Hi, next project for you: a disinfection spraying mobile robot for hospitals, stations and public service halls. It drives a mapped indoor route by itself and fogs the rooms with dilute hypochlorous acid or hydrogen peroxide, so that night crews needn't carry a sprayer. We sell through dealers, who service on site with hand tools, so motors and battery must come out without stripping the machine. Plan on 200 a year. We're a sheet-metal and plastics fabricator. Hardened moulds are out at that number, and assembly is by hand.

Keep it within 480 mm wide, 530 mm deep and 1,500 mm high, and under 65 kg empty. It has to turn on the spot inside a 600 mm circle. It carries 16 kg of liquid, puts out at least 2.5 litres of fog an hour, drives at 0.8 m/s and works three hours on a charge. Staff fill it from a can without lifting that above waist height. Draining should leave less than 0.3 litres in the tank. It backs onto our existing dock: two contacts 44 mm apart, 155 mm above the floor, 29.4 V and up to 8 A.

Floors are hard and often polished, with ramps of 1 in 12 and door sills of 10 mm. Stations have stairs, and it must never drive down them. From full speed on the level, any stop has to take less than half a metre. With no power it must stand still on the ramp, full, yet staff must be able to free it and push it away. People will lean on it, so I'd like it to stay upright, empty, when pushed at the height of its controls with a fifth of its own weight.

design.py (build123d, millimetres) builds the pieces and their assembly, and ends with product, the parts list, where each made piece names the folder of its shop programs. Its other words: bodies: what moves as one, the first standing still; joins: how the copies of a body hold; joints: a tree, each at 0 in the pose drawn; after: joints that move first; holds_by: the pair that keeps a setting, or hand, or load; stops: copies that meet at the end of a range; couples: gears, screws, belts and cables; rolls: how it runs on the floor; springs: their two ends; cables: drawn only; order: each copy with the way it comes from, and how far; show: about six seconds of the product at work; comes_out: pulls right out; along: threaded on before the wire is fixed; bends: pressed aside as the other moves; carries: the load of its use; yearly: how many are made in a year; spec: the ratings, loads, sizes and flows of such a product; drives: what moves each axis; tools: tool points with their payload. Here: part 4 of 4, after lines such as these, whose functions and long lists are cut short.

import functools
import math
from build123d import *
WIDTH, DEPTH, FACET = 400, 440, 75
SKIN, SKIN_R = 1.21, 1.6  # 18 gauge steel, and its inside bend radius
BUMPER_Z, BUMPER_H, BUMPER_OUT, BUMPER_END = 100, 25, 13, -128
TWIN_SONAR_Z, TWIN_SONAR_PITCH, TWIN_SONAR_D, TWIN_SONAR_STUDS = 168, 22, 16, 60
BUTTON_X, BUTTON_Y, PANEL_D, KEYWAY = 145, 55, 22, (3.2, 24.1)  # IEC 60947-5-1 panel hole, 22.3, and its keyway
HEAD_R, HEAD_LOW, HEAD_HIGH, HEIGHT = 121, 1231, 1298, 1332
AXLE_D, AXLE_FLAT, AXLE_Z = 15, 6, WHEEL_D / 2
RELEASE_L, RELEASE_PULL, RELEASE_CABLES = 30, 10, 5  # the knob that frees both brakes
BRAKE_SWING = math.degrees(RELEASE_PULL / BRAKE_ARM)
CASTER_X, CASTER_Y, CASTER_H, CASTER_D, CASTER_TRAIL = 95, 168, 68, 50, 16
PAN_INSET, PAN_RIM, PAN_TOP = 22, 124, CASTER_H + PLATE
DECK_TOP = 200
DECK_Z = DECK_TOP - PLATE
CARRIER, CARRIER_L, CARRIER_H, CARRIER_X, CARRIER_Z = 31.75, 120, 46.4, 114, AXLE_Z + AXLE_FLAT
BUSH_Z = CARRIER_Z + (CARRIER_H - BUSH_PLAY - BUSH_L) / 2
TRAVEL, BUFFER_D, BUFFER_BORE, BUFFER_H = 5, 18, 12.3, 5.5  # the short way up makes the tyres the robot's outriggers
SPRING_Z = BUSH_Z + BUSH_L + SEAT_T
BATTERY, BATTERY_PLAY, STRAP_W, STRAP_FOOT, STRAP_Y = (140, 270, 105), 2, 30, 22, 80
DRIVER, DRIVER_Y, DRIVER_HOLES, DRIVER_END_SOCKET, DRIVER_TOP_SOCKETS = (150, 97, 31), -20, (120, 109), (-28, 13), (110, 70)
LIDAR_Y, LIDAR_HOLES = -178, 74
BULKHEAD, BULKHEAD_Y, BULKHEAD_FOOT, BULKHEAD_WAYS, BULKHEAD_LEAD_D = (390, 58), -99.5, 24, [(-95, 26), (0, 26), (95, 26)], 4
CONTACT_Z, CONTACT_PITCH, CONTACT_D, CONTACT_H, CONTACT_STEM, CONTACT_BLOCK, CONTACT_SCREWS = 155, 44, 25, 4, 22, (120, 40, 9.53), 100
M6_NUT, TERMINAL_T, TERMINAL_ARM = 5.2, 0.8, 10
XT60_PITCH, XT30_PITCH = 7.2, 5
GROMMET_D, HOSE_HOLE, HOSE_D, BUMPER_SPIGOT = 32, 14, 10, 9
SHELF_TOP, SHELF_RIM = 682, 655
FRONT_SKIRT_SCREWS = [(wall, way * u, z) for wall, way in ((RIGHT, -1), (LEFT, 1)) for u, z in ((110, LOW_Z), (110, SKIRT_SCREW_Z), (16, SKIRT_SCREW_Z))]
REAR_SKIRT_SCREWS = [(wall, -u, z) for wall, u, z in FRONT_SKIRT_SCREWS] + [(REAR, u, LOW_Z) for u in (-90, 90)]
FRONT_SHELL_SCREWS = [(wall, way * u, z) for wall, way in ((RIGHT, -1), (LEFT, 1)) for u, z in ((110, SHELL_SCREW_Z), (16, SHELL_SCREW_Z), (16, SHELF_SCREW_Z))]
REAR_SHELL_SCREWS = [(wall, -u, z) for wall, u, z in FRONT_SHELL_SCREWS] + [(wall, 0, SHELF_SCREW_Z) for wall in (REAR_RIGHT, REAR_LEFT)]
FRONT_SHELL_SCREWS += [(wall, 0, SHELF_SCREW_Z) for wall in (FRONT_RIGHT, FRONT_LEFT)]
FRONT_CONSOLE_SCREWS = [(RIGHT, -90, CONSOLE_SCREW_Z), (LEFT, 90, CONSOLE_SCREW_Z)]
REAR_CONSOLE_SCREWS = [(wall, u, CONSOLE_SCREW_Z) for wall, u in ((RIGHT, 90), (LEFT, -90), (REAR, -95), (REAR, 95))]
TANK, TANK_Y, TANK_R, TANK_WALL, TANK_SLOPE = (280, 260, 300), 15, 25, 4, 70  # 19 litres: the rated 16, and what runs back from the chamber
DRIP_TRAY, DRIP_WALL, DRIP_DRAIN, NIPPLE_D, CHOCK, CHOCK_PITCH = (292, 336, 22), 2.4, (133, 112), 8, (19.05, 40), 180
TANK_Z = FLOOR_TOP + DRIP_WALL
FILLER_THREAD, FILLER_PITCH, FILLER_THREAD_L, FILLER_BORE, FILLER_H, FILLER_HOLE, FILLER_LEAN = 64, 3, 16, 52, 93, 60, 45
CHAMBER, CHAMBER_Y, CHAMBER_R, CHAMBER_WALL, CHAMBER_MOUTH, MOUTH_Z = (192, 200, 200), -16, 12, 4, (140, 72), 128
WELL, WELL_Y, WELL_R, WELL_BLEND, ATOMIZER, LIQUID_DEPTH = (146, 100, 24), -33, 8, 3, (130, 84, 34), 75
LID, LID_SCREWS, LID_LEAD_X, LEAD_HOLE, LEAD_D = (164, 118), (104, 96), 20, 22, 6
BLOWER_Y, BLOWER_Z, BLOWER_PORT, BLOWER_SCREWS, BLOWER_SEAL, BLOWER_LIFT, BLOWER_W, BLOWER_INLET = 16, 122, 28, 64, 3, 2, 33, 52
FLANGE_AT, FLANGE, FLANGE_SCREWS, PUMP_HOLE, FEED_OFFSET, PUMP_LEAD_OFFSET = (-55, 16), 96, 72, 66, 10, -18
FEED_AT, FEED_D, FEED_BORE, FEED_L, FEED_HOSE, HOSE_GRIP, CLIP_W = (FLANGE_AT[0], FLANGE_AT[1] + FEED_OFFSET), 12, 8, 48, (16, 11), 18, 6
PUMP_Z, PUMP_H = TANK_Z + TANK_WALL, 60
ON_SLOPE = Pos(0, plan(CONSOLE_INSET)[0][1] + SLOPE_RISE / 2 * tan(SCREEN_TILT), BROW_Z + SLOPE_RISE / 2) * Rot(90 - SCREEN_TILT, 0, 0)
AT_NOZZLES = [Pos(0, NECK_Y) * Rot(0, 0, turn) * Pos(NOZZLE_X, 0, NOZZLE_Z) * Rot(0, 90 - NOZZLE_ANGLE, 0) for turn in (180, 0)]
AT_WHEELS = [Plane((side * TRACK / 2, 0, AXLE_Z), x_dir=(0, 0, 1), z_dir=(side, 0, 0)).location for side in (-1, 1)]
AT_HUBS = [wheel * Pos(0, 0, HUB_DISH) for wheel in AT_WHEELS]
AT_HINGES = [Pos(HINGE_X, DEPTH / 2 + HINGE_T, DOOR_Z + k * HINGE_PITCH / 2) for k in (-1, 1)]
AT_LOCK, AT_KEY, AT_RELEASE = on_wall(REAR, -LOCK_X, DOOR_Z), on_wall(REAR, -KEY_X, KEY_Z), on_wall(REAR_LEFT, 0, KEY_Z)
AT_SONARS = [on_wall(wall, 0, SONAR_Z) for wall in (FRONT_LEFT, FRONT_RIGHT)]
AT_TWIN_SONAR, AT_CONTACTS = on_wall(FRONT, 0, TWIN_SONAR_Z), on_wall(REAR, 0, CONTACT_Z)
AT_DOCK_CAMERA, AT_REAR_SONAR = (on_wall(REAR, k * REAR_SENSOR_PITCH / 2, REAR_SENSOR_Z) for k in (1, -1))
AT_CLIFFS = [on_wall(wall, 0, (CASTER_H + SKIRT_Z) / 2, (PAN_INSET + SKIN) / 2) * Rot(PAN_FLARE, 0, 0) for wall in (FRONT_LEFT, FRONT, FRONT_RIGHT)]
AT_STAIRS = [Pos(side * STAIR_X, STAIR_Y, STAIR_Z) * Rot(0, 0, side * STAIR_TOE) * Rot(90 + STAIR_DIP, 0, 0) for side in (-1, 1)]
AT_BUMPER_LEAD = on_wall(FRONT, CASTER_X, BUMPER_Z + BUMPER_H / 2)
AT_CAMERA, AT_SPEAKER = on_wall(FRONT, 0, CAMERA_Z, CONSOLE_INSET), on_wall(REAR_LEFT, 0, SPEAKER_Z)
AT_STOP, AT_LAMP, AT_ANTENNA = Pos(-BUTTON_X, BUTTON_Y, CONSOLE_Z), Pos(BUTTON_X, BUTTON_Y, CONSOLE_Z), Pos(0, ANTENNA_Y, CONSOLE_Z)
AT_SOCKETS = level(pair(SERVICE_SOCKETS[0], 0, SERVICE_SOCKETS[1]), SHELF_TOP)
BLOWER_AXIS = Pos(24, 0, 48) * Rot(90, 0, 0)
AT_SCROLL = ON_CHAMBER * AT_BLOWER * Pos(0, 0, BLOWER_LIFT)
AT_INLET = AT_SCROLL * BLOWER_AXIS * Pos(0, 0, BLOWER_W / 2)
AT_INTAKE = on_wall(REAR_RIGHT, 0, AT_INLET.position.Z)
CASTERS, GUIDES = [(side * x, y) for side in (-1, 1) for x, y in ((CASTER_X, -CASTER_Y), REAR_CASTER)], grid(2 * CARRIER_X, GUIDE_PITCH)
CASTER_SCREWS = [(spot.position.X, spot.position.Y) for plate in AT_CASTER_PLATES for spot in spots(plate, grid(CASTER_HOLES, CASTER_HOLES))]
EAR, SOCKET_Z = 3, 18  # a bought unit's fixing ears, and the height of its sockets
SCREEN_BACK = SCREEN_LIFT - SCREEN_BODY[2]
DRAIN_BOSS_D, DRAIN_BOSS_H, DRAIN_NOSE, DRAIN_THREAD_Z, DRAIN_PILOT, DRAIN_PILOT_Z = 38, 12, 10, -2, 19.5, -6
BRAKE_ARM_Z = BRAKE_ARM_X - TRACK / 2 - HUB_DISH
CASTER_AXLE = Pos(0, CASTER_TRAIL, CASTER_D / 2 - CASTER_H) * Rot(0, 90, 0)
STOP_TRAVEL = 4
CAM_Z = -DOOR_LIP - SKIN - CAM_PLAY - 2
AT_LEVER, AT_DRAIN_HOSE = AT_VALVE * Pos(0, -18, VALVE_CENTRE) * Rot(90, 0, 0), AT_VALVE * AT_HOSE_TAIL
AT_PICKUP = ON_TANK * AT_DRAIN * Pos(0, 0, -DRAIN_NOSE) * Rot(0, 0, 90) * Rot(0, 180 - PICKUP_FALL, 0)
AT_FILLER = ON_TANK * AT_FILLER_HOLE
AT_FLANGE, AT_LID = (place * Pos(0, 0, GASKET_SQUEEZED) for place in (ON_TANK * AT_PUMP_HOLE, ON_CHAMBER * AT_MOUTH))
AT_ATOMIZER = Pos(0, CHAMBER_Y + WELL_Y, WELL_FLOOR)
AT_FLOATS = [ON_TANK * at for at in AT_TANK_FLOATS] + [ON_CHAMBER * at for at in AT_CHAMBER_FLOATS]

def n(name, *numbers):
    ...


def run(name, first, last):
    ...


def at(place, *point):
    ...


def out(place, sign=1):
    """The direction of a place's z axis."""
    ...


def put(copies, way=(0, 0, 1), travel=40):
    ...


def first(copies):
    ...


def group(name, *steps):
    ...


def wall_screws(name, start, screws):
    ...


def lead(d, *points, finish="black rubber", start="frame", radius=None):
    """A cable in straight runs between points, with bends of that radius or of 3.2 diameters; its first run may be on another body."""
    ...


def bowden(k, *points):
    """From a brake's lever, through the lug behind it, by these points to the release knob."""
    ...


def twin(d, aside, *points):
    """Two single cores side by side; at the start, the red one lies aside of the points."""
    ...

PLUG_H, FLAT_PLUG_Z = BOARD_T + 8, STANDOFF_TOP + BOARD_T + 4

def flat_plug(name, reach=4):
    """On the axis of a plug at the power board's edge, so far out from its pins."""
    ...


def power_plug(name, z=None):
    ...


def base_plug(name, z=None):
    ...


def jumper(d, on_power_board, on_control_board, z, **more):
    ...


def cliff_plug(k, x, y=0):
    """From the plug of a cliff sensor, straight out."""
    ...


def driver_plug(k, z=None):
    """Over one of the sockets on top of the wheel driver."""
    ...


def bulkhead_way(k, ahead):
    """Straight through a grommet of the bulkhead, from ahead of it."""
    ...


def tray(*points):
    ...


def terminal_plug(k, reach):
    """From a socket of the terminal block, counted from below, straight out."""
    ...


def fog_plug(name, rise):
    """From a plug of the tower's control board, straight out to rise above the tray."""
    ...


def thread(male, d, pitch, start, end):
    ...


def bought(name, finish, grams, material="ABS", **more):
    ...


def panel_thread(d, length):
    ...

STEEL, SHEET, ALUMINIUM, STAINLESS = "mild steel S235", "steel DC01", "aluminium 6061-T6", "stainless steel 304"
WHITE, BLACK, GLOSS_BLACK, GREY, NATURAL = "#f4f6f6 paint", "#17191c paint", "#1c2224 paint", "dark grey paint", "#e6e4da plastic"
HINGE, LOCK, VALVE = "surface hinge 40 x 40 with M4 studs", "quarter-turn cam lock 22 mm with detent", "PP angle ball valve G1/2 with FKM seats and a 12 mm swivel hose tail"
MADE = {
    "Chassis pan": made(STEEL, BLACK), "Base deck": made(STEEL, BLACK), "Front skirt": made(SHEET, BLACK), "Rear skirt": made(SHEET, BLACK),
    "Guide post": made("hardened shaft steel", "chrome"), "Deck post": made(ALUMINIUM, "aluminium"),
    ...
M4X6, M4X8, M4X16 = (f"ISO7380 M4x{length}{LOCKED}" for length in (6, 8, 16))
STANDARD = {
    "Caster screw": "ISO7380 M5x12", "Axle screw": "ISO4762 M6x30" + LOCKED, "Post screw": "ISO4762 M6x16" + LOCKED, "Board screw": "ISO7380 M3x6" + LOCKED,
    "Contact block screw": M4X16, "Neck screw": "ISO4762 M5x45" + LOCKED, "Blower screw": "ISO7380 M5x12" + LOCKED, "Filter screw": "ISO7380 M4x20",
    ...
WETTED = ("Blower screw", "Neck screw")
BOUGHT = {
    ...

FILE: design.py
    "Lock body": bought(LOCK, "chrome", 30, "zinc", threads=panel_thread(PANEL_D, 12)), "Lock cam": bought("flat lock cam 31 mm", "zinc steel", 9, STEEL),
    "Lock barrel": bought(LOCK, "chrome", 12, "zinc", threads=[thread(False, 4, 0.7, (0, 0, CAM_Z + 0.2), (0, 0, CAM_Z + 10))]),
    **{name: {"bought": size, "finish": BLACK, "material": STAINLESS} for name, size in (("Skirt screw", M4X6), ("Console screw", M4X16))},
    "Skirt stud": {"bought": "STUD M3x8", "finish": BLACK}, "Shell stud": {"bought": "STUD M3x8", "finish": WHITE}, "Console stud": {"bought": "STUD M3x8", "finish": GLOSS_BLACK},
}

SIDES = {1: "right", 2: "left"}
CORNERS = {1: "front right", 2: "rear right", 3: "front left", 4: "rear left"}
HUB_FIXED = {k: [f"{name}-{k}" for name in ("Hub axle", "Hub stator", "Hub winding", "Hub encoder board", "Hub brake")] + n("Hub bearing inner ring", 2 * k - 1, 2 * k) for k in SIDES}
HUB_TURNING = {k: [f"{name}-{k}" for name in ("Hub drum", "Hub rotor magnets", "Hub cover", "Hub lip seal", "Hub encoder ring", "Hub brake disc", "Tyre")] + n("Hub bearing outer ring", 2 * k - 1, 2 * k) for k in SIDES}
DROOP = BUSH_Z - PAN_TOP - BUFFER_H
BUSHES, BOOTS = ({k: n(name, 2 * k - 1, 2 * k) for k in SIDES} for name in ("Guide bush", "Guide boot"))
CIRCLIPS = {k: n("Circlip", 2 * k - 1, 2 * k, 2 * k + 3, 2 * k + 4) for k in SIDES}
X, Y, Z, BACK_X, BACK_Y, BELOW = (1, 0, 0), (0, 1, 0), (0, 0, 1), (-1, 0, 0), (0, -1, 0), (0, 0, -1)
BATTERY_SOCKET = (48, BATTERY[1] / 2 + 8, PAN_TOP + 50)
TERMINAL_Y, TERMINAL_Z = DEPTH / 2 - M6_NUT - TERMINAL_ARM, CONTACT_Z - TERMINAL_ARM
DRIVER_END = (DRIVER[0] / 2 + 6, DRIVER_Y + DRIVER_END_SOCKET[0], DECK_TOP + DRIVER_END_SOCKET[1])
HOSE_ENDS = [("Pump hose-1", "Pump-1"), ("Pump hose-1", "Feed pipe-1"), ("Feed hose-1", "Feed pipe-1"), ("Feed hose-1", "Feed pipe-2"), ("Drain hose-1", "Drain valve-1")]

product = {
    "name": "Disinfection spraying mobile robot",
    "yearly": 200,
    "pieces": {**{name: {"folder": name.lower().replace(" ", "_"), **piece} for name, piece in MADE.items()}, **BOUGHT,
               **{name: {"bought": size, "finish": "stainless steel", "material": "stainless steel 316" if name in WETTED else STAINLESS} for name, size in STANDARD.items()}},
    "bodies": {
        "frame": ["Chassis pan-1"],
        **{f"{side} carrier": [f"Wheel carrier-{k}", f"Axle clamp-{k}", *n("Axle screw", 2 * k - 1, 2 * k), *BUSHES[k], *BOOTS[k], *CIRCLIPS[k], *n("Spring seat", 2 * k - 1, 2 * k), *HUB_FIXED[k]] for k, side in SIDES.items()},
        **{f"{side} wheel": HUB_TURNING[k] for k, side in SIDES.items()},
        **{f"{side} brake lever": [f"Hub brake lever-{k}"] for k, side in SIDES.items()}, "release knob": ["Brake release knob-1"],
        **{f"{corner} fork": [f"Caster fork-{k}", f"Caster axle-{k}"] for k, corner in CORNERS.items()},
        **{f"{corner} caster": [f"Caster wheel-{k}"] for k, corner in CORNERS.items()},
        "door": ["Door-1", *n("Hinge door leaf", 1, 2), *run("Hinge nut", 5, 8), *n("Hinge backing", 3, 4), "Lock body-1", "Panel nut-2"],
        "lock": ["Lock barrel-1", "Lock cam-1", "Cam screw-1"], "drain lever": ["Drain lever-1"], "filler cap": ["Filler cap-1", "Cap gasket-1"], "stop button": ["Emergency stop button-1"],
        "lidar head": ["Lidar head-1"], "impeller": ["Blower impeller-1"],
    },
    "joins": [
        *[[f"Circlip-{k + j}", f"Guide bush-{k}", "snap"] for k in CORNERS for j in (0, 4)], *[[f"Spring seat-{k}", f"Guide bush-{k}", "press"] for k in CORNERS],
        *[[f"Buffer-{k + j}", f"Guide post-{k}", "press"] for k in CORNERS for j in (0, 4)], *[[f"Guide boot-{k}", f"Guide bush-{k}", "press"] for k in CORNERS],
        # MIG fillets on the frame, spot welds on the keeper and the tank's stop.
        ["Tank stop-1", "Tower floor-1", "weld"],
        *[[f"Frame leg-{k}", plate, "weld"] for k in CORNERS for plate in ("Tower floor-1", "Chamber shelf-1")], ["Door keeper-1", "Rear shell-1", "weld"],
        *[[f"Standoff-{k}", "Base deck-1" if k < 11 else "Board tray-1", "press"] for k in range(1, 15)],
        *[[f"Clinch nut-{k}", sheet, "press"] for k, sheet in enumerate(["Rear skirt-1"] * 2 + ["Board tray-1"] * 8 + n("Screen clamp", 2, 1), 1)],
        *[[stud, sheet, "press"] for name, count, sheet in (("Skirt stud", 2, "Front skirt-1"), ("Shell stud", 4, "Rear shell-1"), ("Console stud", 2, "Console-1")) for stud in run(name, 1, count)],
        *[[f"Grommet-{k}", sheet, "snap"] for k, sheet in enumerate(["Base deck-1"] * 5 + ["Tower floor-1"] * 2 + ["Chamber shelf-1"] * 4 + ["Board tray-1"], 1)],
        ["Bumper-1", "Front skirt-1", "glue"], *[[f"Strap pad-{k}", strap, "glue"] for k, strap in enumerate(["Battery door-1"] * 2 + ["Tank strap-1"] * 2 + ["Chamber strap-1"] * 2, 1)],
        ["Intake gasket-1", "Blower-1", "glue"], ["Cap gasket-1", "Filler cap-1", "press"], ["Atomizer-1", "Fog chamber-1", "rests"],
        # The screen's frame and panel come bonded into its case with foam tape, which isn't drawn
        *[[layer, "Screen case-1", "glue"] for layer in ("Screen gasket-1", "Screen frame-1", "Screen panel-1")], ["Strainer-1", "Filler neck-1", "rests"],
        # Spin and hot-air welds, each plastic to its like.
        ["Filler neck-1", "Tank-1", "weld"], ["Drain boss-1", "Tank-1", "weld"], ["Tray nipple-1", "Drip tray-1", "weld"],
        ["Pickup pipe-1", "Drain boss-1", "weld"], ["Hose holder-1", "Tank-1", "weld"], *[[chock, "Drip tray-1", "weld"] for chock in n("Tray chock", 1, 2)],
        *[[pipe, "Fog chamber-1", "weld"] for pipe in ("Overflow pipe-1", "Feed pipe-2", "Fog duct-1")], ["Feed pipe-1", "Pump flange-1", "weld"],
        ["Guide plate-1", "Chamber lid-1", "weld"], *[["Intake stub-1", piece, "weld"] for piece in ("Intake flange-1", "Intake pipe-1")], *[[nozzle, "Neck and head-1", "weld"] for nozzle in n("Nozzle", 1, 2)],
        *[[hose, end, "press"] for hose, end in HOSE_ENDS], *[[f"Hose clip-{k}", hose, "clamp"] for k, (hose, _) in enumerate(HOSE_ENDS, 1)],
        ["Overflow grommet-1", "Tank-1", "snap"], ["Lead grommet-1", "Pump flange-1", "snap"], ["Lead grommet-2", "Chamber lid-1", "snap"],
        *[[f"Float sleeve-{k}", "Tank-1" if k < 3 else "Fog chamber-1", "snap"] for k in CORNERS], *[[f"Float switch-{k}", f"Float sleeve-{k}", "press"] for k in CORNERS],
        ["Hose grommet-1", "Chassis pan-1", "snap"], ["Hose grommet-2", "Base deck-1", "snap"],
        ["Bulkhead seal-1", "Bulkhead-1", "glue"], *[[way, "Bulkhead-1", "snap"] for way in run("Bulkhead grommet", 1, 3)],
        ["Plinth gasket-1", "Console-1", "glue"], ["Console grommet-1", "Console-1", "snap"],
        *[[f"Rivet nut-{k}", wall, "crimp"] for k, wall in enumerate(["Neck and head-1"] * 4 + n("Frame leg", 1, 1, 3, 3) + ["Tank-1"] * 4 + ["Fog chamber-1"] * 6, 1)],
        *[[f"Shell rivet nut-{k}", shell, "crimp"] for k, shell in enumerate(["Front shell-1"] * 2 + ["Rear shell-1"] * 4, 1)],
        ["Duct grommet-1", "Neck and head-1", "snap"], *[["Cap O-ring-1", seat, "press"] for seat in ("Head cap-1", "Neck and head-1")],
    ],
    "joints": [
        *[{"name": f"{side} suspension", "type": "slide", "on": "frame", "moves": f"{side} carrier", "at": [(2 * k - 3) * CARRIER_X, 0, CARRIER_Z + CARRIER_H / 2], "axis": Z, "range": [-DROOP, TRAVEL]} for k, side in SIDES.items()],
        *[{"name": f"{side} wheel", "type": "hinge", "on": f"{side} carrier", "moves": f"{side} wheel", "at": at(AT_WHEELS[k - 1]), "axis": X} for k, side in SIDES.items()],
        *[{"name": f"{side} brake lever", "type": "hinge", "on": f"{side} carrier", "moves": f"{side} brake lever", "at": at(AT_HUBS[k - 1], 0, 0, BRAKE_ARM_Z), "axis": BACK_X, "range": [0, BRAKE_SWING]} for k, side in SIDES.items()],
        {"name": "brake release", "type": "slide", "on": "frame", "moves": "release knob", "at": at(AT_RELEASE, 0, 0, -10), "axis": out(AT_RELEASE), "range": [0, RELEASE_PULL], "holds_by": ["Brake release body-1", "Brake release knob-1"]},
        *[{"name": f"{corner} swivel", "type": "hinge", "on": "frame", "moves": f"{corner} fork", "at": [*CASTERS[k - 1], CASTER_H - 12], "axis": Z} for k, corner in CORNERS.items()],
        *[{"name": f"{corner} caster", "type": "hinge", "on": f"{corner} fork", "moves": f"{corner} caster", "at": at(Pos(*CASTERS[k - 1], CASTER_H) * CASTER_AXLE), "axis": X} for k, corner in CORNERS.items()],
        {"name": "door", "type": "hinge", "on": "frame", "moves": "door", "at": at(AT_HINGES[0]), "axis": BELOW, "range": [0, 180], "after": {"lock": 90}},
        {"name": "lock", "type": "hinge", "on": "door", "moves": "lock", "at": at(AT_LOCK), "axis": Y, "range": [0, 90], "holds_by": ["Lock body-1", "Lock barrel-1"]},
        {"name": "drain", "type": "hinge", "on": "frame", "moves": "drain lever", "at": at(AT_LEVER), "axis": Z, "range": [0, 90], "holds_by": ["Drain valve-1", "Drain lever-1"], "after": {"lock": 90, "door": 90}},
        {"name": "filler", "type": "screw", "on": "frame", "moves": "filler cap", "at": at(AT_FILLER, 0, 0, FILLER_H - 10), "axis": out(AT_FILLER), "pitch": FILLER_PITCH, "range": [0, 7 * 360], "comes_out": True, "after": {"lock": 90, "door": 90}},
        {"name": "emergency stop", "type": "slide", "on": "frame", "moves": "stop button", "at": at(AT_STOP, 0, 0, 10), "axis": BELOW, "range": [0, STOP_TRAVEL], "holds_by": ["Emergency stop switch-1", "Emergency stop button-1"]},
        {"name": "lidar", "type": "hinge", "on": "frame", "moves": "lidar head", "at": [0, LIDAR_Y, DECK_TOP + 22], "axis": Z},
        {"name": "blower", "type": "hinge", "on": "frame", "moves": "impeller", "at": at(AT_SCROLL * BLOWER_AXIS), "axis": Y},
    ],
    "stops": [
        *[{"joint": f"{side} suspension", "at": -DROOP, "between": [f"Guide bush-{2 * k}", f"Buffer-{2 * k}"]} for k, side in SIDES.items()],
        *[{"joint": f"{side} suspension", "at": TRAVEL, "between": [f"Spring seat-{2 * k}", f"Buffer-{2 * k + 4}"]} for k, side in SIDES.items()],
        {"joint": "door", "at": 0, "between": ["Door-1", "Door keeper-1"]}, {"joint": "door", "at": 180, "between": ["Hinge door leaf-1", "Hinge fixed leaf-1"]},
    ],
    "couples": [{"follows": f"{side} brake lever", "drive": "brake release", "ratio": BRAKE_SWING / RELEASE_PULL, "cable": True} for k, side in SIDES.items()],
    "bends": [[f"Guide boot-{k}", other] for k in CORNERS for other in ("Chassis pan-1", f"Buffer-{k}")],
    "springs": [{"copy": f"Suspension spring-{k}", "from": [f"{SIDES[(k + 1) // 2]} carrier", [*GUIDES[k - 1], SPRING_Z]], "to": ["frame", [*GUIDES[k - 1], DECK_Z]]} for k in CORNERS],
    "rolls": {"along": BACK_Y, "wheels": [[f"{side} wheel", f"Tyre-{k}"] for k, side in SIDES.items()] + [[f"{corner} caster", f"Caster wheel-{k}"] for k, corner in CORNERS.items()]},
    "drives": [
        *[{"joint": f"{side} wheel", "by": [f"Hub stator-{k}", f"Hub rotor magnets-{k}"], "rated": 6, "peak": 15, "speed": 540, "brake": True} for k, side in SIDES.items()],
        {"joint": "lidar", "by": ["Lidar base-1", "Lidar head-1"], "rated": 0.005, "peak": 0.015, "speed": 3600},
        {"joint": "blower", "by": ["Blower-1", "Blower impeller-1"], "rated": 0.025, "peak": 0.05, "speed": 24000},
    ],
    "tools": [{"on": "Tank-1", "at": [0, TANK_Y, TANK_Z + TANK_WALL], "payload_kg": 16}],
    "carries": [{"on": ["Tank-1"], "newtons": 160}],
    # Rails.
    #   Battery: 25.9 V (21 to 29.4), 35 Ah, 20 A lasting, 40 A peak; the key switch's first contact closes its enable input. Main fuse 30 A on the power board.
    #   Standing 24 V, through fuse 5 A and the key switch's second contact: by the tower lead (6 x 0.75 mm2) to the 12 V converter, and by fuse 3 A to the base's
    #     control board, which feeds the stop loop. With the key off, nothing runs on the dock either.
    #   Stopped 24 V, through the stop relay: fuse 25 A and 2 x 4 mm2 to the wheel driver (7 A lasting, 22 A peak); fuse 15 A and 2 x 2.5 mm2 to the
    #     atomizer supply (9.3 A at most); fuse 3 A by the tower lead, with a return of its own, to the tower's control board (1.1 A).
    #     A diode across the relay takes what the wheels feed back to the battery, so that the rail stays within 1 V of it when the relay opens.
    #   12 V 5 A from the converter: computer 1.3 A, and through it screen 0.5 A; 5 V from its USB ports: lidar and both cameras.
    #   45 V 4 A from the atomizer supply: atomizer. 5 V 1 A on each control board: its controller and sonars.
    #   Dock 29.4 V 8 A, fuse 10 A, through blocking diodes: the battery can't make the contacts live, and a flat one charges with no help from the controller.
    # Stop.
    #   The stop loop runs from the base control board's own rail through the brake release's contact and the button's first contact to the coils of the stop relay
    #     and of the precharge relay, and back to that board's outputs: without its supply, both relays drop.
    #   The button's second contact goes straight to the wheel driver's torque-off input. The motors run free and the spring brakes close, at 4 N m a wheel:
    #     0.3 m from full speed; the empty robot nods on its springs. They also hold the full robot on a ramp of 1 in 12, with the key off or the battery flat.
    #   The knob on the rear facet, pulled out, lifts both brakes for pushing by hand, and opens the stop loop.
    #   After a reset on the screen, the base's control board charges the stopped rail through 10 ohm for 0.3 s, reads it back, and only then closes the stop relay.
    #     A rail that stays live with the relay off bars the next start.
    #   The closed contacts of the bumper, of each stair sensor, and of the three cliff sensors in series go straight to the driver's four forward limit inputs,
    #     which also feed the sensors. A press, an edge or a broken lead stops the wheels at 0.8 m/s2: 0.43 m from full speed, of the 0.57 m that the stair
    #     sensors look ahead. The robot backs only onto its dock, at a crawl.
    # Drivers and inputs.
    #   Hub motors, Hall sensors, encoders and brakes (0.4 A each to lift, 0.1 A to hold): wheel driver, one lead through each axle.
    #   Base control board: out 1 precharge relay, out 2 stop relay and the loop's feed, in 1 the stopped rail, in 2 dock sense,
    #     sonar 1 rear sonar, sonar 2 twin sonar; RS-485 on to the wheel driver and up to the computer. Out 3 and 4 and in 3 and 4 are spare.
    #   Tower control board: out 1 atomizer enable, out 2 pump, out 3 blower, out 4 lamp, in 1 to 4 floats, sonar 1 and 2; RS-485 to the computer.
    #   Computer: lidar, depth camera, dock camera, screen, speaker, antenna.
    # A lead is drawn as one cable with all its cores, but for the heavy pairs, and without its plugs and ties
    "cables": [
        # Motors, with a loop for the suspension's travel.
        *[lead(6, (s * 150, 0, AXLE_Z), (s * 77, 0, AXLE_Z), (s * 80, 0, 140), (s * 110, 0, 175), (s * 110, 0, 222), (s * 81, 0, 222), start=f"{SIDES[k]} carrier") for k, s in ((1, -1), (2, 1))],
        # Brake release: a Bowden cable to each brake, the far one over the battery; and its contact.
        bowden(1), bowden(2, (88, 112, 187), (-70, 112, 187)),
        lead(3, *[at(AT_RELEASE, -8, 0, -RELEASE_L - back) for back in (0, 16)], (-70, 152, 184), (-11, 184, 184), (-11, 184, 250), (-16, 110, 250), power_plug("release", 250), power_plug("release"), finish="yellow rubber"),
        # Battery, both contacts of the key switch, and dock contacts.
        *twin(4.5, (XT60_PITCH / 2, 0, 0), flat_plug("battery"), flat_plug("battery", 48), (-105, 191.6, 140), (-BATTERY_SOCKET[0], 178, BATTERY_SOCKET[2]), (-BATTERY_SOCKET[0], *BATTERY_SOCKET[1:])),
        lead(4, *[at(AT_KEY, 0, -2.5, z) for z in (-34, -55)], (BATTERY_SOCKET[0], 165, BATTERY_SOCKET[2]), BATTERY_SOCKET),
        lead(4, *[at(AT_KEY, 0, 2.5, z) for z in (-34, -55)], (-114, 183, 170), (-114, 183, 250), power_plug("key", 250), power_plug("key"), finish="red rubber"),
        *[lead(4, (x, TERMINAL_Y, TERMINAL_Z), (x, 190, TERMINAL_Z), *[(-20 + k, 190, z) for z in heights], [flat_plug("dock")[0] + k, *flat_plug("dock")[1:]], finish=colour)
          for x, k, heights, colour in ((-CONTACT_PITCH / 2, -XT30_PITCH / 2, [FLAT_PLUG_Z], "red rubber"), (CONTACT_PITCH / 2, XT30_PITCH / 2, [172, FLAT_PLUG_Z], "black rubber"))],
        # Power board to wheel driver and control board.
        *twin(4.5, (XT60_PITCH / 2, 0, 0), flat_plug("driver"), flat_plug("driver", 41), (-130, 10, FLAT_PLUG_Z), (-130, *DRIVER_END[1:]), (-DRIVER_END[0], *DRIVER_END[1:])),
        jumper(4, "base", "supply", 233, finish="red rubber"), jumper(3, "live", "in 1", 232), jumper(3, "docked", "in 2", 256), jumper(3, "precharge", "out 1", 241), jumper(3, "run", "out 2", 247),
        lead(4, base_plug("bus 1"), base_plug("bus 1", 234), (42, 60, 254), driver_plug(3, 256), driver_plug(3), finish="grey rubber"),
        # Sonars, bumper, cliff and stair sensors.
        lead(4, at(AT_TWIN_SONAR, 0, 0, -SKIN - 12), (0, -180, TWIN_SONAR_Z), (109, -160, TWIN_SONAR_Z), (109, -80, TWIN_SONAR_Z), (109, -80, 238), base_plug("sonar 2", 238), base_plug("sonar 2")),
        lead(4, *[at(AT_REAR_SONAR, 0, 0, z) for z in (-26, -46)], (104, 166, 248), base_plug("sonar 1", 248), base_plug("sonar 1")),
        lead(3, at(AT_BUMPER_LEAD, 0, 0, -BUMPER_SPIGOT), at(AT_BUMPER_LEAD, 0, 0, -30), (97, -78, 112), (97, -78, DRIVER_END[2]), *[at(Pos(DRIVER_END), x, -5, 0) for x in (22, 0)]),
        lead(3, *cliff_plug(0, 0), *cliff_plug(1, -2)[::-1]), lead(3, *cliff_plug(1, 2), (100, -150, 124), *cliff_plug(2, -2, -2)[::-1]),
        lead(3, *cliff_plug(2, 0, 2), (104, -73, 165), (104, -73, DRIVER_END[2]), *[at(Pos(DRIVER_END), x, 5, 0) for x in (29, 0)]),
        *[lead(BULKHEAD_LEAD_D, *[at(AT_STAIRS[k], 0, 0, z) for z in (-26, -41)], *bulkhead_way(2 * k, 17), (s * 82, -62, 256), driver_plug(2 * k, 256), driver_plug(2 * k)) for k, s in enumerate((-1, 1))],
        # Up the dry side: the atomizer's pair, the tower lead, RS-485, lidar, dock camera, and the stop button's second contact.
        *twin(4, (-XT30_PITCH / 2, 0, 0), flat_plug("atomizer"), flat_plug("atomizer", 43), (-163, 36, FLAT_PLUG_Z), (-163, 36, 306), (-160, -151, 306), *tray((40, -194, SOCKET_Z), (40, -110, SOCKET_Z))),
        lead(7, power_plug("tower"), power_plug("tower", 259), (-166, 49, 230), (-166, 49, 325), (-161, -95, 325), *tray((-100, -175, SOCKET_Z)), *terminal_plug(0, 43)[::-1], finish="red rubber"),
        lead(5, base_plug("bus 2"), base_plug("bus 2", 240), (-170, -14, 240), (-170, -14, 338), (-157, -166, 338), *tray((-30, -162, 34), (-30, -58, 42), (-30, -25, SOCKET_Z), (-30, 15, SOCKET_Z)), finish="grey rubber"),
        lead(4, (0, LIDAR_Y + 35, 209), (0, -127, 209), *bulkhead_way(1, 11), (-125, -76, 212), (-177, -10, 212), (-177, -10, 345), (-156, -172, 345), *tray((-46, -155, 41), (-56, -58, 42), (-60, -25, SOCKET_Z), (-60, 15, SOCKET_Z))),
        lead(4, *[at(AT_DOCK_CAMERA, 0, 0, z) for z in (-26, -46)], (-70, 140, 246), (-171, 5, 238), (-171, 5, 352), (-152, -178, 352), *tray((-75, -148, 48), (-90, -58, 46), (-90, -25, SOCKET_Z), (-90, 15, SOCKET_Z))),
        lead(4, driver_plug(1), driver_plug(1, 256), (-178, -3, 246), (-178, -3, 600), *[at(AT_STOP, -2.5, 0, z) for z in (-200, -44)], finish="yellow rubber"),
        # On the board tray.
        lead(5, *terminal_plug(1, 33), *tray((-94, -112, 32), (-92, -169, 28), (-61, -169, SOCKET_Z), (-61, -132, SOCKET_Z)), finish="red rubber"),
        lead(5, *tray((-61, -68, SOCKET_Z), (-61, -31, SOCKET_Z), (-90, -34, 7), (-120, -31, SOCKET_Z), (-120, 15, SOCKET_Z)), finish="yellow rubber"),
        lead(4, *fog_plug("supply", 44), *tray((0, 69, 44), (0, -60, 30), (-85, -60, 30)), *terminal_plug(2, 28)[::-1], finish="red rubber"),

        lead(4, *fog_plug("bus 2", 56), *tray((-25, 37, 56), (-25, 37, 39)), finish="grey rubber"),
        lead(3, *fog_plug("out 1", 48), *tray((40, -12, 48), (40, -12, SOCKET_Z), (40, -30, SOCKET_Z))),
        # Fog unit: atomizer and pump, each to its service socket and on from there; blower; floats.
        lead(LEAD_D, *tray((110, -30, SOCKET_Z), (110, -8, SOCKET_Z), (160, 22, 34), (160, 152, 30)), *[at(AT_SOCKETS[1], 0, 0, z) for z in (-44, -20)]),
        lead(LEAD_D, *[at(AT_SOCKETS[1], 0, 0, z) for z in (14, 70)], *[at(AT_LID, LID_LEAD_X, 0, z) for z in (55, -101)], at(AT_ATOMIZER, LID_LEAD_X, 36, ATOMIZER[2])),
        lead(4, *fog_plug("out 2", 34), *tray((53, 150, 27)), (53, -160, 738), (-128, -132, 750), *[at(AT_SOCKETS[0], 0, 0, z) for z in (68, 14)]),
        lead(LEAD_D, *[at(AT_SOCKETS[0], 0, 0, z) for z in (-20, -60)], *[at(AT_FLANGE, 0, PUMP_LEAD_OFFSET, z) for z in (48, -120)], *[(FEED_AT[0], FEED_AT[1] - 16, PUMP_Z + z) for z in (80, 40)]),
        lead(4, *fog_plug("out 3", 44), *tray((66, 150, 28)), (66, -160, 720), (125, -110, 735), *[at(AT_INLET, 0, 0, z) for z in (-70, -BLOWER_W)]),
        *[lead(3, *fog_plug(f"in {k + 1}", 36 + 6 * k), *tray((152, -14 + 8 * k, 36 + 6 * k), (152, -14 + 8 * k, -14), (163, -14 + 8 * k, -45)), *[at(AT_FLOATS[k], 0, 0, z) for z in (28, 14)]) for k in (0, 1)],
        lead(3, *fog_plug("in 3", 54), *tray((54, 150, 36)), (54, -168, 726), (-122, -135, 726), *[at(AT_FLOATS[2], 0, 0, z) for z in (30, 14)]),
        lead(3, *fog_plug("in 4", 60), *tray((60, 150, 25)), (60, -158, 760), (118, -125, 765), *[at(AT_FLOATS[3], 0, 0, z) for z in (30, 14)]),
        # Skin: sonars, lamp, stop button, screen, camera, antenna, speaker.
        lead(4, *fog_plug("sonar 1", 36), *tray((132.8, 150, 20.6)), at(AT_SONARS[1], 0, 0, -42), at(AT_SONARS[1], 0, 0, -26)),
        lead(4, *fog_plug("sonar 2", 52), *tray((64, 150, 39)), (64, -171, 705), (40, -179, 705), (-105, -130, 705), (-132.8, -152.8, 715), at(AT_SONARS[0], 0, 0, -42), at(AT_SONARS[0], 0, 0, -26)),
        lead(4, *fog_plug("out 4", 36), *tray((133, 150, 34)), (133, -166, 705), (165, -90, 740), (165, -60, 888), *[at(AT_LAMP, 0, 0, z) for z in (-47, -30)]),
        lead(4, *terminal_plug(3, 33), *tray((-110, -48, 48), (-140, 125, 48), (-140, 160, 30)), (-140, -162, 725), *[at(AT_STOP, 2.5, 0, z) for z in (-155, -44)], finish="yellow rubber"),
        lead(6, *tray((-60, 115, SOCKET_Z), (-60, 135, SOCKET_Z), (-60, 165, 27)), (-60, -159, 720), at(ON_SLOPE, -60, -20, SCREEN_BACK - 30), at(ON_SLOPE, -60, -20, SCREEN_BACK - 6)),
        lead(4, *tray((-30, 115, SOCKET_Z), (-30, 130, SOCKET_Z), (-54, 160, 37)), (-54, -169, 730), at(AT_CAMERA, -20, 0, -45), at(AT_CAMERA, -20, 0, -SKIN - 22)),
        lead(3, *tray((-90, 115, SOCKET_Z), (-90, 130, SOCKET_Z), (-67, 160, 35)), (-67, -167, 760), (-122, -110, 790), (-122, -70, 902), *[at(AT_ANTENNA, 0, 0, z) for z in (-33, -20)]),
        lead(3, *tray((-120, 115, SOCKET_Z), (-120, 135, SOCKET_Z), (-130, 160, 33)), (-130, -165, 698), (-140, 100, 704), *[at(AT_SPEAKER, 0, 0, z) for z in (-40, -24)]),
        lead(HOSE_D, (*DRIP_DRAIN, TANK_Z - 18), (*DRIP_DRAIN, CASTER_H - 4), finish="white plastic"),
    ],
    "order": [
        first("Chassis pan-1"), put("Hose grommet-1", BELOW, 20),
        *[put([f"Caster plate-{k}", f"Caster fork-{k}", f"Caster axle-{k}", f"Caster wheel-{k}"], BELOW) for k in CORNERS],
        *[put(f"Caster nut-{k + 1}", (Vector(screw) - Vector(CASTERS[k // 4])).normalized(), 14) for k, screw in enumerate(CASTER_SCREWS)], put(run("Caster screw", 1, 16)),
        *[step for k, place in enumerate(AT_CLIFFS) for step in (put(f"Cliff sensor-{k + 1}", out(place)), put(f"Small panel nut-{k + 6}", out(place, -1), 30))],
        *[step for k, side in SIDES.items() for step in (
            group(f"{side} drive", first(f"Wheel carrier-{k}"), put(BUSHES[k], Z, 70), put(CIRCLIPS[k][:2], Z, 20), put(CIRCLIPS[k][2:], BELOW, 20), put(n("Spring seat", 2 * k - 1, 2 * k)), put(BOOTS[k], BELOW, 20)),
            put(n("Buffer", 2 * k - 1, 2 * k)), put(f"@{side} drive", Z, 150))],
        *[step for k in CORNERS for step in (group(f"guide {k}", first(f"Guide post-{k}"), put(f"Buffer-{k + 4}", Z, 20)), put(f"@guide {k}", Z, 130))],
        put(run("Deck post", 1, 4)), put(run("Post screw", 1, 8), BELOW), put(run("Suspension spring", 1, 4), Z, 90),
        put("Battery strap-1", Z, 140), put(run("Strap screw", 1, 5)),
        group("deck", first("Base deck-1"), put(run("Standoff", 1, 10), BELOW, 20), put(run("Grommet", 1, 5) + ["Hose grommet-2"], BELOW, 20), put(run("Tower spacer", 1, 4)), put(run("Post screw", 9, 12), BELOW)),
        group("bulkhead", first("Bulkhead-1"), {"put": ["Bulkhead seal-1"], "path": [[0, -10, 0], [0, 0, 70]]}, put(run("Bulkhead grommet", 1, 3), BACK_Y)),
        put("@deck"), put("@bulkhead"), put(run("Post screw", 13, 20)),
        *[step for k, place in enumerate(AT_STAIRS) for step in (put(f"Stair sensor-{k + 1}", out(place)), {"put": [f"Small panel nut-{k + 11}"], "path": [out(place, -25), [0, 0, 40]]})],
        # Motors and battery go into the closed base the way they are changed: from below, and from the rear.
        *[step for k in SIDES for step in ({"put": [*HUB_FIXED[k], *HUB_TURNING[k], f"Hub brake lever-{k}"], "path": [out(AT_HUBS[k - 1], 2), [0, 0, -130]]},
                                           put(f"Axle clamp-{k}", BELOW), put(n("Axle screw", 2 * k - 1, 2 * k), BELOW))],
        put("Battery-1", Y, 380), group("battery door", first("Battery door-1"), put(n("Strap pad", 1, 2), BACK_Y, 20)), put("@battery door", Y, 100), put(n("Strap screw", 6, 7), BELOW),
        put(["Power board-1", "Control board-1", "Wheel driver-1"]), put(["Lidar base-1", "Lidar head-1"]), put(run("Board screw", 1, 10) + run("Unit screw", 1, 6)),
        group("frame", first("Tower floor-1"), put(run("Frame leg", 1, 4), Z, 50), put("Tank stop-1"), put("Chamber shelf-1"), put(run("Rivet nut", 5, 8), BACK_Y, 25), put(run("Grommet", 6, 11), BELOW, 20),
              put(n("Service socket", 1, 2)), put(n("Small panel nut", 9, 10), BELOW)),
        put("@frame"), put(run("Tower nut", 1, 4), Z, 440),
        group("drip tray", first("Drip tray-1"), put(["Tray nipple-1", *n("Tray chock", 1, 2)])), {"put": ["@drip tray"], "path": [[0, 0, 62], [0, 380, 0]]},
        group("cap", first("Filler cap-1"), put("Cap gasket-1", out(AT_FILLER, -1))),
        group("pickup", first("Drain boss-1"), put("Pickup pipe-1", BACK_Y)),
        group("pump", first("Pump flange-1"), put(["Feed pipe-1", "Lead grommet-1"], Z, 60), put("Pump gasket-1", BELOW), put("Pump hose-1", BELOW), put("Hose clip-2", BELOW, 260), put("Hose clip-1", BELOW), put("Pump-1", BELOW)),
        group("tank", first("Tank-1"), put("Filler neck-1", out(AT_FILLER)), {"put": ["@pickup"], "path": [[0, DRAIN_NOSE + 2, 0], out(AT_PICKUP, -110)]}, put("Hose holder-1", Y),
              put(run("Rivet nut", 9, 12) + ["Overflow grommet-1"]), put(n("Float sleeve", 1, 2), X), put(n("Float switch", 1, 2), X, 70), put("Strainer-1", out(AT_FILLER), 90),
              put("@pump", Z, 320), put(run("Thumb screw", 1, 4)), put("Drain seal-1", Y), put(["Drain valve-1", "Drain lever-1"], Y),
              group("hose", first("Drain hose-1"), put("Hose clip-5", X, 20)), {"put": ["@hose"], "path": [[-22, 0, 0], [0, 40, 0]]}),
        {"put": ["@tank"], "path": [[0, 0, 45], [0, 380, 0]]}, put("@cap", out(AT_FILLER), 30),
        group("strap", first("Tank strap-1"), put(n("Strap pad", 3, 4), BELOW)), {"put": ["@strap"], "path": [[0, 0, 60], [0, -220, 0]]}, put(n("Strap screw", 8, 9), Z, 20),
        group("chamber", first("Fog chamber-1"), put(["Overflow pipe-1", "Feed pipe-2"], BELOW, 100), put("Fog duct-1"), put(run("Rivet nut", 13, 16), Y, 25), put(n("Rivet nut", 17, 18), X, 25),
              put("Feed hose-1", BELOW), put(n("Hose clip", 3, 4), BELOW, 80), *[put(f"{name}-{k}", way, 70) for k, way in ((3, BACK_X), (4, X)) for name in ("Float sleeve", "Float switch")],
              put("Blower gasket-1", X), put(["Blower-1", "Blower impeller-1"], X), put(n("Blower screw", 1, 2), X), put("Intake gasket-1", Y)),
        put("@chamber", Z, 140), group("chamber strap", first("Chamber strap-1"), put(n("Strap pad", 5, 6), BELOW)), put("@chamber strap", Z, 220), put(n("Strap screw", 10, 11), Z, 20),
        # Atomizer and lid go in the way they are changed, from the door's side.
        {"put": ["Atomizer-1"], "path": [[0, 0, MOUTH_Z + WELL[2] - 22], [0, 200, 0]]},
        group("lid", first("Chamber lid-1"), put("Guide plate-1", BACK_Y), put("Chamber gasket-1", BACK_Y, 150), put("Lead grommet-2", Y)),
        put("@lid", Y, 150), put(run("Thumb screw", 5, 8), Y),
        group("electronics", first("Board tray-1"), put(run("Standoff", 11, 14) + run("Clinch nut", 3, 10) + ["Grommet-12"], Y, 20),
              put(["Control board-2", "Navigation computer-1", "Terminal block-1", "Converter-1", "Atomizer supply-1"], BACK_Y), put(run("Board screw", 11, 14) + run("Unit screw", 7, 14), BACK_Y)),
        put("@electronics", BACK_Y, 100), put(run("Tray screw", 1, 4), BACK_Y),
        group("rear skirt", first("Rear skirt-1"), put(n("Clinch nut", 1, 2), BACK_Y, 15), put("Contact block-1", Y), put(n("Contact block screw", 1, 2) + n("Dock contact", 1, 2) + ["Key switch-1", "Sonar-3", "Dock camera-1"], Y, 50),
              put(n("Contact nut", 1, 2) + ["Panel nut-1"] + n("Small panel nut", 4, 5), BACK_Y), put(n("Ring terminal", 1, 2), BACK_Y), put(n("Contact nut", 3, 4), BACK_Y),
              put(["Brake release body-1", "Brake release knob-1"], out(AT_RELEASE)), put("Panel nut-5", out(AT_RELEASE, -1))),
        put("@rear skirt", Y, 240), *wall_screws("Skirt screw", len(FRONT_SKIRT_SCREWS) + 1, REAR_SKIRT_SCREWS),
        group("rear shell", first("Rear shell-1"), put("Door keeper-1", BACK_Y), *wall_screws("Shell rivet nut", len(FRONT_CONSOLE_SCREWS) + 1, REAR_CONSOLE_SCREWS),
              put(run("Shell stud", 1, 4), out(AT_SPEAKER), 15), put("Speaker-1", out(AT_SPEAKER, -1)), put(run("Stud nut", 3, 6), out(AT_SPEAKER, -1), 15), put("Door-1", Y),
              *[put([f"Hinge fixed leaf-{k}", f"Hinge door leaf-{k}"], Y) for k in SIDES], put(run("Hinge backing", 1, 4), BACK_Y, 15), put(run("Hinge nut", 1, 8), BACK_Y, 15), put(["Lock body-1", "Lock barrel-1"], Y),
              put("Panel nut-2", BACK_Y), put("Lock cam-1", BACK_Y), put("Cam screw-1", BACK_Y),
              group("intake", first("Intake flange-1"), put("Intake stub-1", out(AT_INTAKE, -1)), put("Intake pipe-1", BACK_Y)), put("@intake", BACK_Y),
              put("Air filter-1", out(AT_INTAKE)), put(run("Filter screw", 1, 4), out(AT_INTAKE)), put(run("Filter nut", 1, 4), out(AT_INTAKE, -1), 12)),
        put("@rear shell", Y, 240), *wall_screws("Shell screw", len(FRONT_SHELL_SCREWS) + 1, REAR_SHELL_SCREWS),
        group("head", first("Neck and head-1"), *[put(f"Nozzle-{k}", out(AT_NOZZLES[k - 1]), 80) for k in SIDES], put(run("Rivet nut", 1, 4) + ["Duct grommet-1"], BELOW),
              group("head cap", first("Head cap-1"), put("Cap O-ring-1", BELOW, 20)), put("@head cap")),
        group("console", first("Console-1"), put(n("Console stud", 1, 2), BACK_Y, 15), put("Depth camera-1", Y), put(n("Stud nut", 7, 8), Y, 15),
              put("Screen gasket-1", out(ON_SLOPE)), put(["Screen case-1", "Screen frame-1", "Screen panel-1"], out(ON_SLOPE), 60),
              *[step for k in SIDES for step in (group(f"clamp {k}", first(f"Screen clamp-{k}"), put(f"Clinch nut-{13 - k}", out(ON_SLOPE, -1), 15)), put(f"@clamp {k}", out(ON_SLOPE, -1)))],
              put(n("Console screw", 7, 8), out(ON_SLOPE), 20), put(run("Screen screw", 1, 4), out(ON_SLOPE, -1), 20),
              put(["Emergency stop switch-1", "Emergency stop button-1"], Z, 60), put(["Lamp base-1", "Lamp dome-1"]), put("Antenna-1"), put([*n("Panel nut", 3, 4), "Small panel nut-3"], BELOW, 60),
              put(["Console grommet-1", "Plinth gasket-1"]), put("Plinth-1"), put(run("Neck sleeve", 1, 4), Z, 50), put("@head"), put(run("Neck screw", 1, 4), BELOW, 60)),
        put("@console", Z, 480), *wall_screws("Console screw", len(FRONT_CONSOLE_SCREWS) + 1, REAR_CONSOLE_SCREWS),
        # The front shell slips up under the console, and so comes off the boards with the head left on.
        group("front shell", first("Front shell-1"), *wall_screws("Shell rivet nut", 1, FRONT_CONSOLE_SCREWS),
              *[step for k in SIDES for step in (put(f"Sonar-{k}", out(AT_SONARS[k - 1])), put(f"Small panel nut-{k}", out(AT_SONARS[k - 1], -1)))]),
        {"put": ["@front shell"], "path": [[0, 0, -40], [0, -240, 0]]}, *wall_screws("Shell screw", 1, FRONT_SHELL_SCREWS), *wall_screws("Console screw", 1, FRONT_CONSOLE_SCREWS),
        group("front skirt", first("Front skirt-1"), put(n("Skirt stud", 1, 2), BACK_Y, 15), put("Twin sonar-1", Y), put(n("Stud nut", 1, 2), Y, 15), put("Bumper-1", BACK_Y, 120)),
        put("@front skirt", BACK_Y, 240), *wall_screws("Skirt screw", 1, FRONT_SKIRT_SCREWS),
    ],
    "show": [
        {"light": True, "seconds": 0.5},
        {"move": {"roll": 700, "blower": 2160, "lidar": 1440}, "seconds": 2.5},
        {"move": {"left wheel": 180, "right wheel": -180, **{f"{corner} swivel": 60 if "front" in corner else -60 for corner in CORNERS.values()}, "blower": 3600, "lidar": 2520}, "seconds": 1.5},
        {"move": {"left suspension": TRAVEL, "right suspension": TRAVEL, **{f"{corner} swivel": 0 for corner in CORNERS.values()}}, "seconds": 0.5},
        {"move": {"left suspension": 0, "right suspension": 0, "roll": 1000, "blower": 5040, "lidar": 3600}, "seconds": 1.5},
    ],
    "spec": {
        "size": [WIDTH + 2 * BUMPER_OUT, None, HEIGHT], "volts": 25.9, "watts": 285, "run_hours": 3,
        "grams": 50000,
        "flows": [{"of": "air", "bar": 0.003, "in": at(AT_INTAKE, 0, 0, -6), "out": at(AT_NOZZLES[1], 0, 0, -4), "bore": 20},
                  # The liquid is dilute hypochlorous acid or hydrogen peroxide
                  {"of": "water", "bar": 0.06, "in": [*FEED_AT, PUMP_Z + 12], "out": [*FEED_AT, SHELF_TOP], "bore": 6}],
    },
}
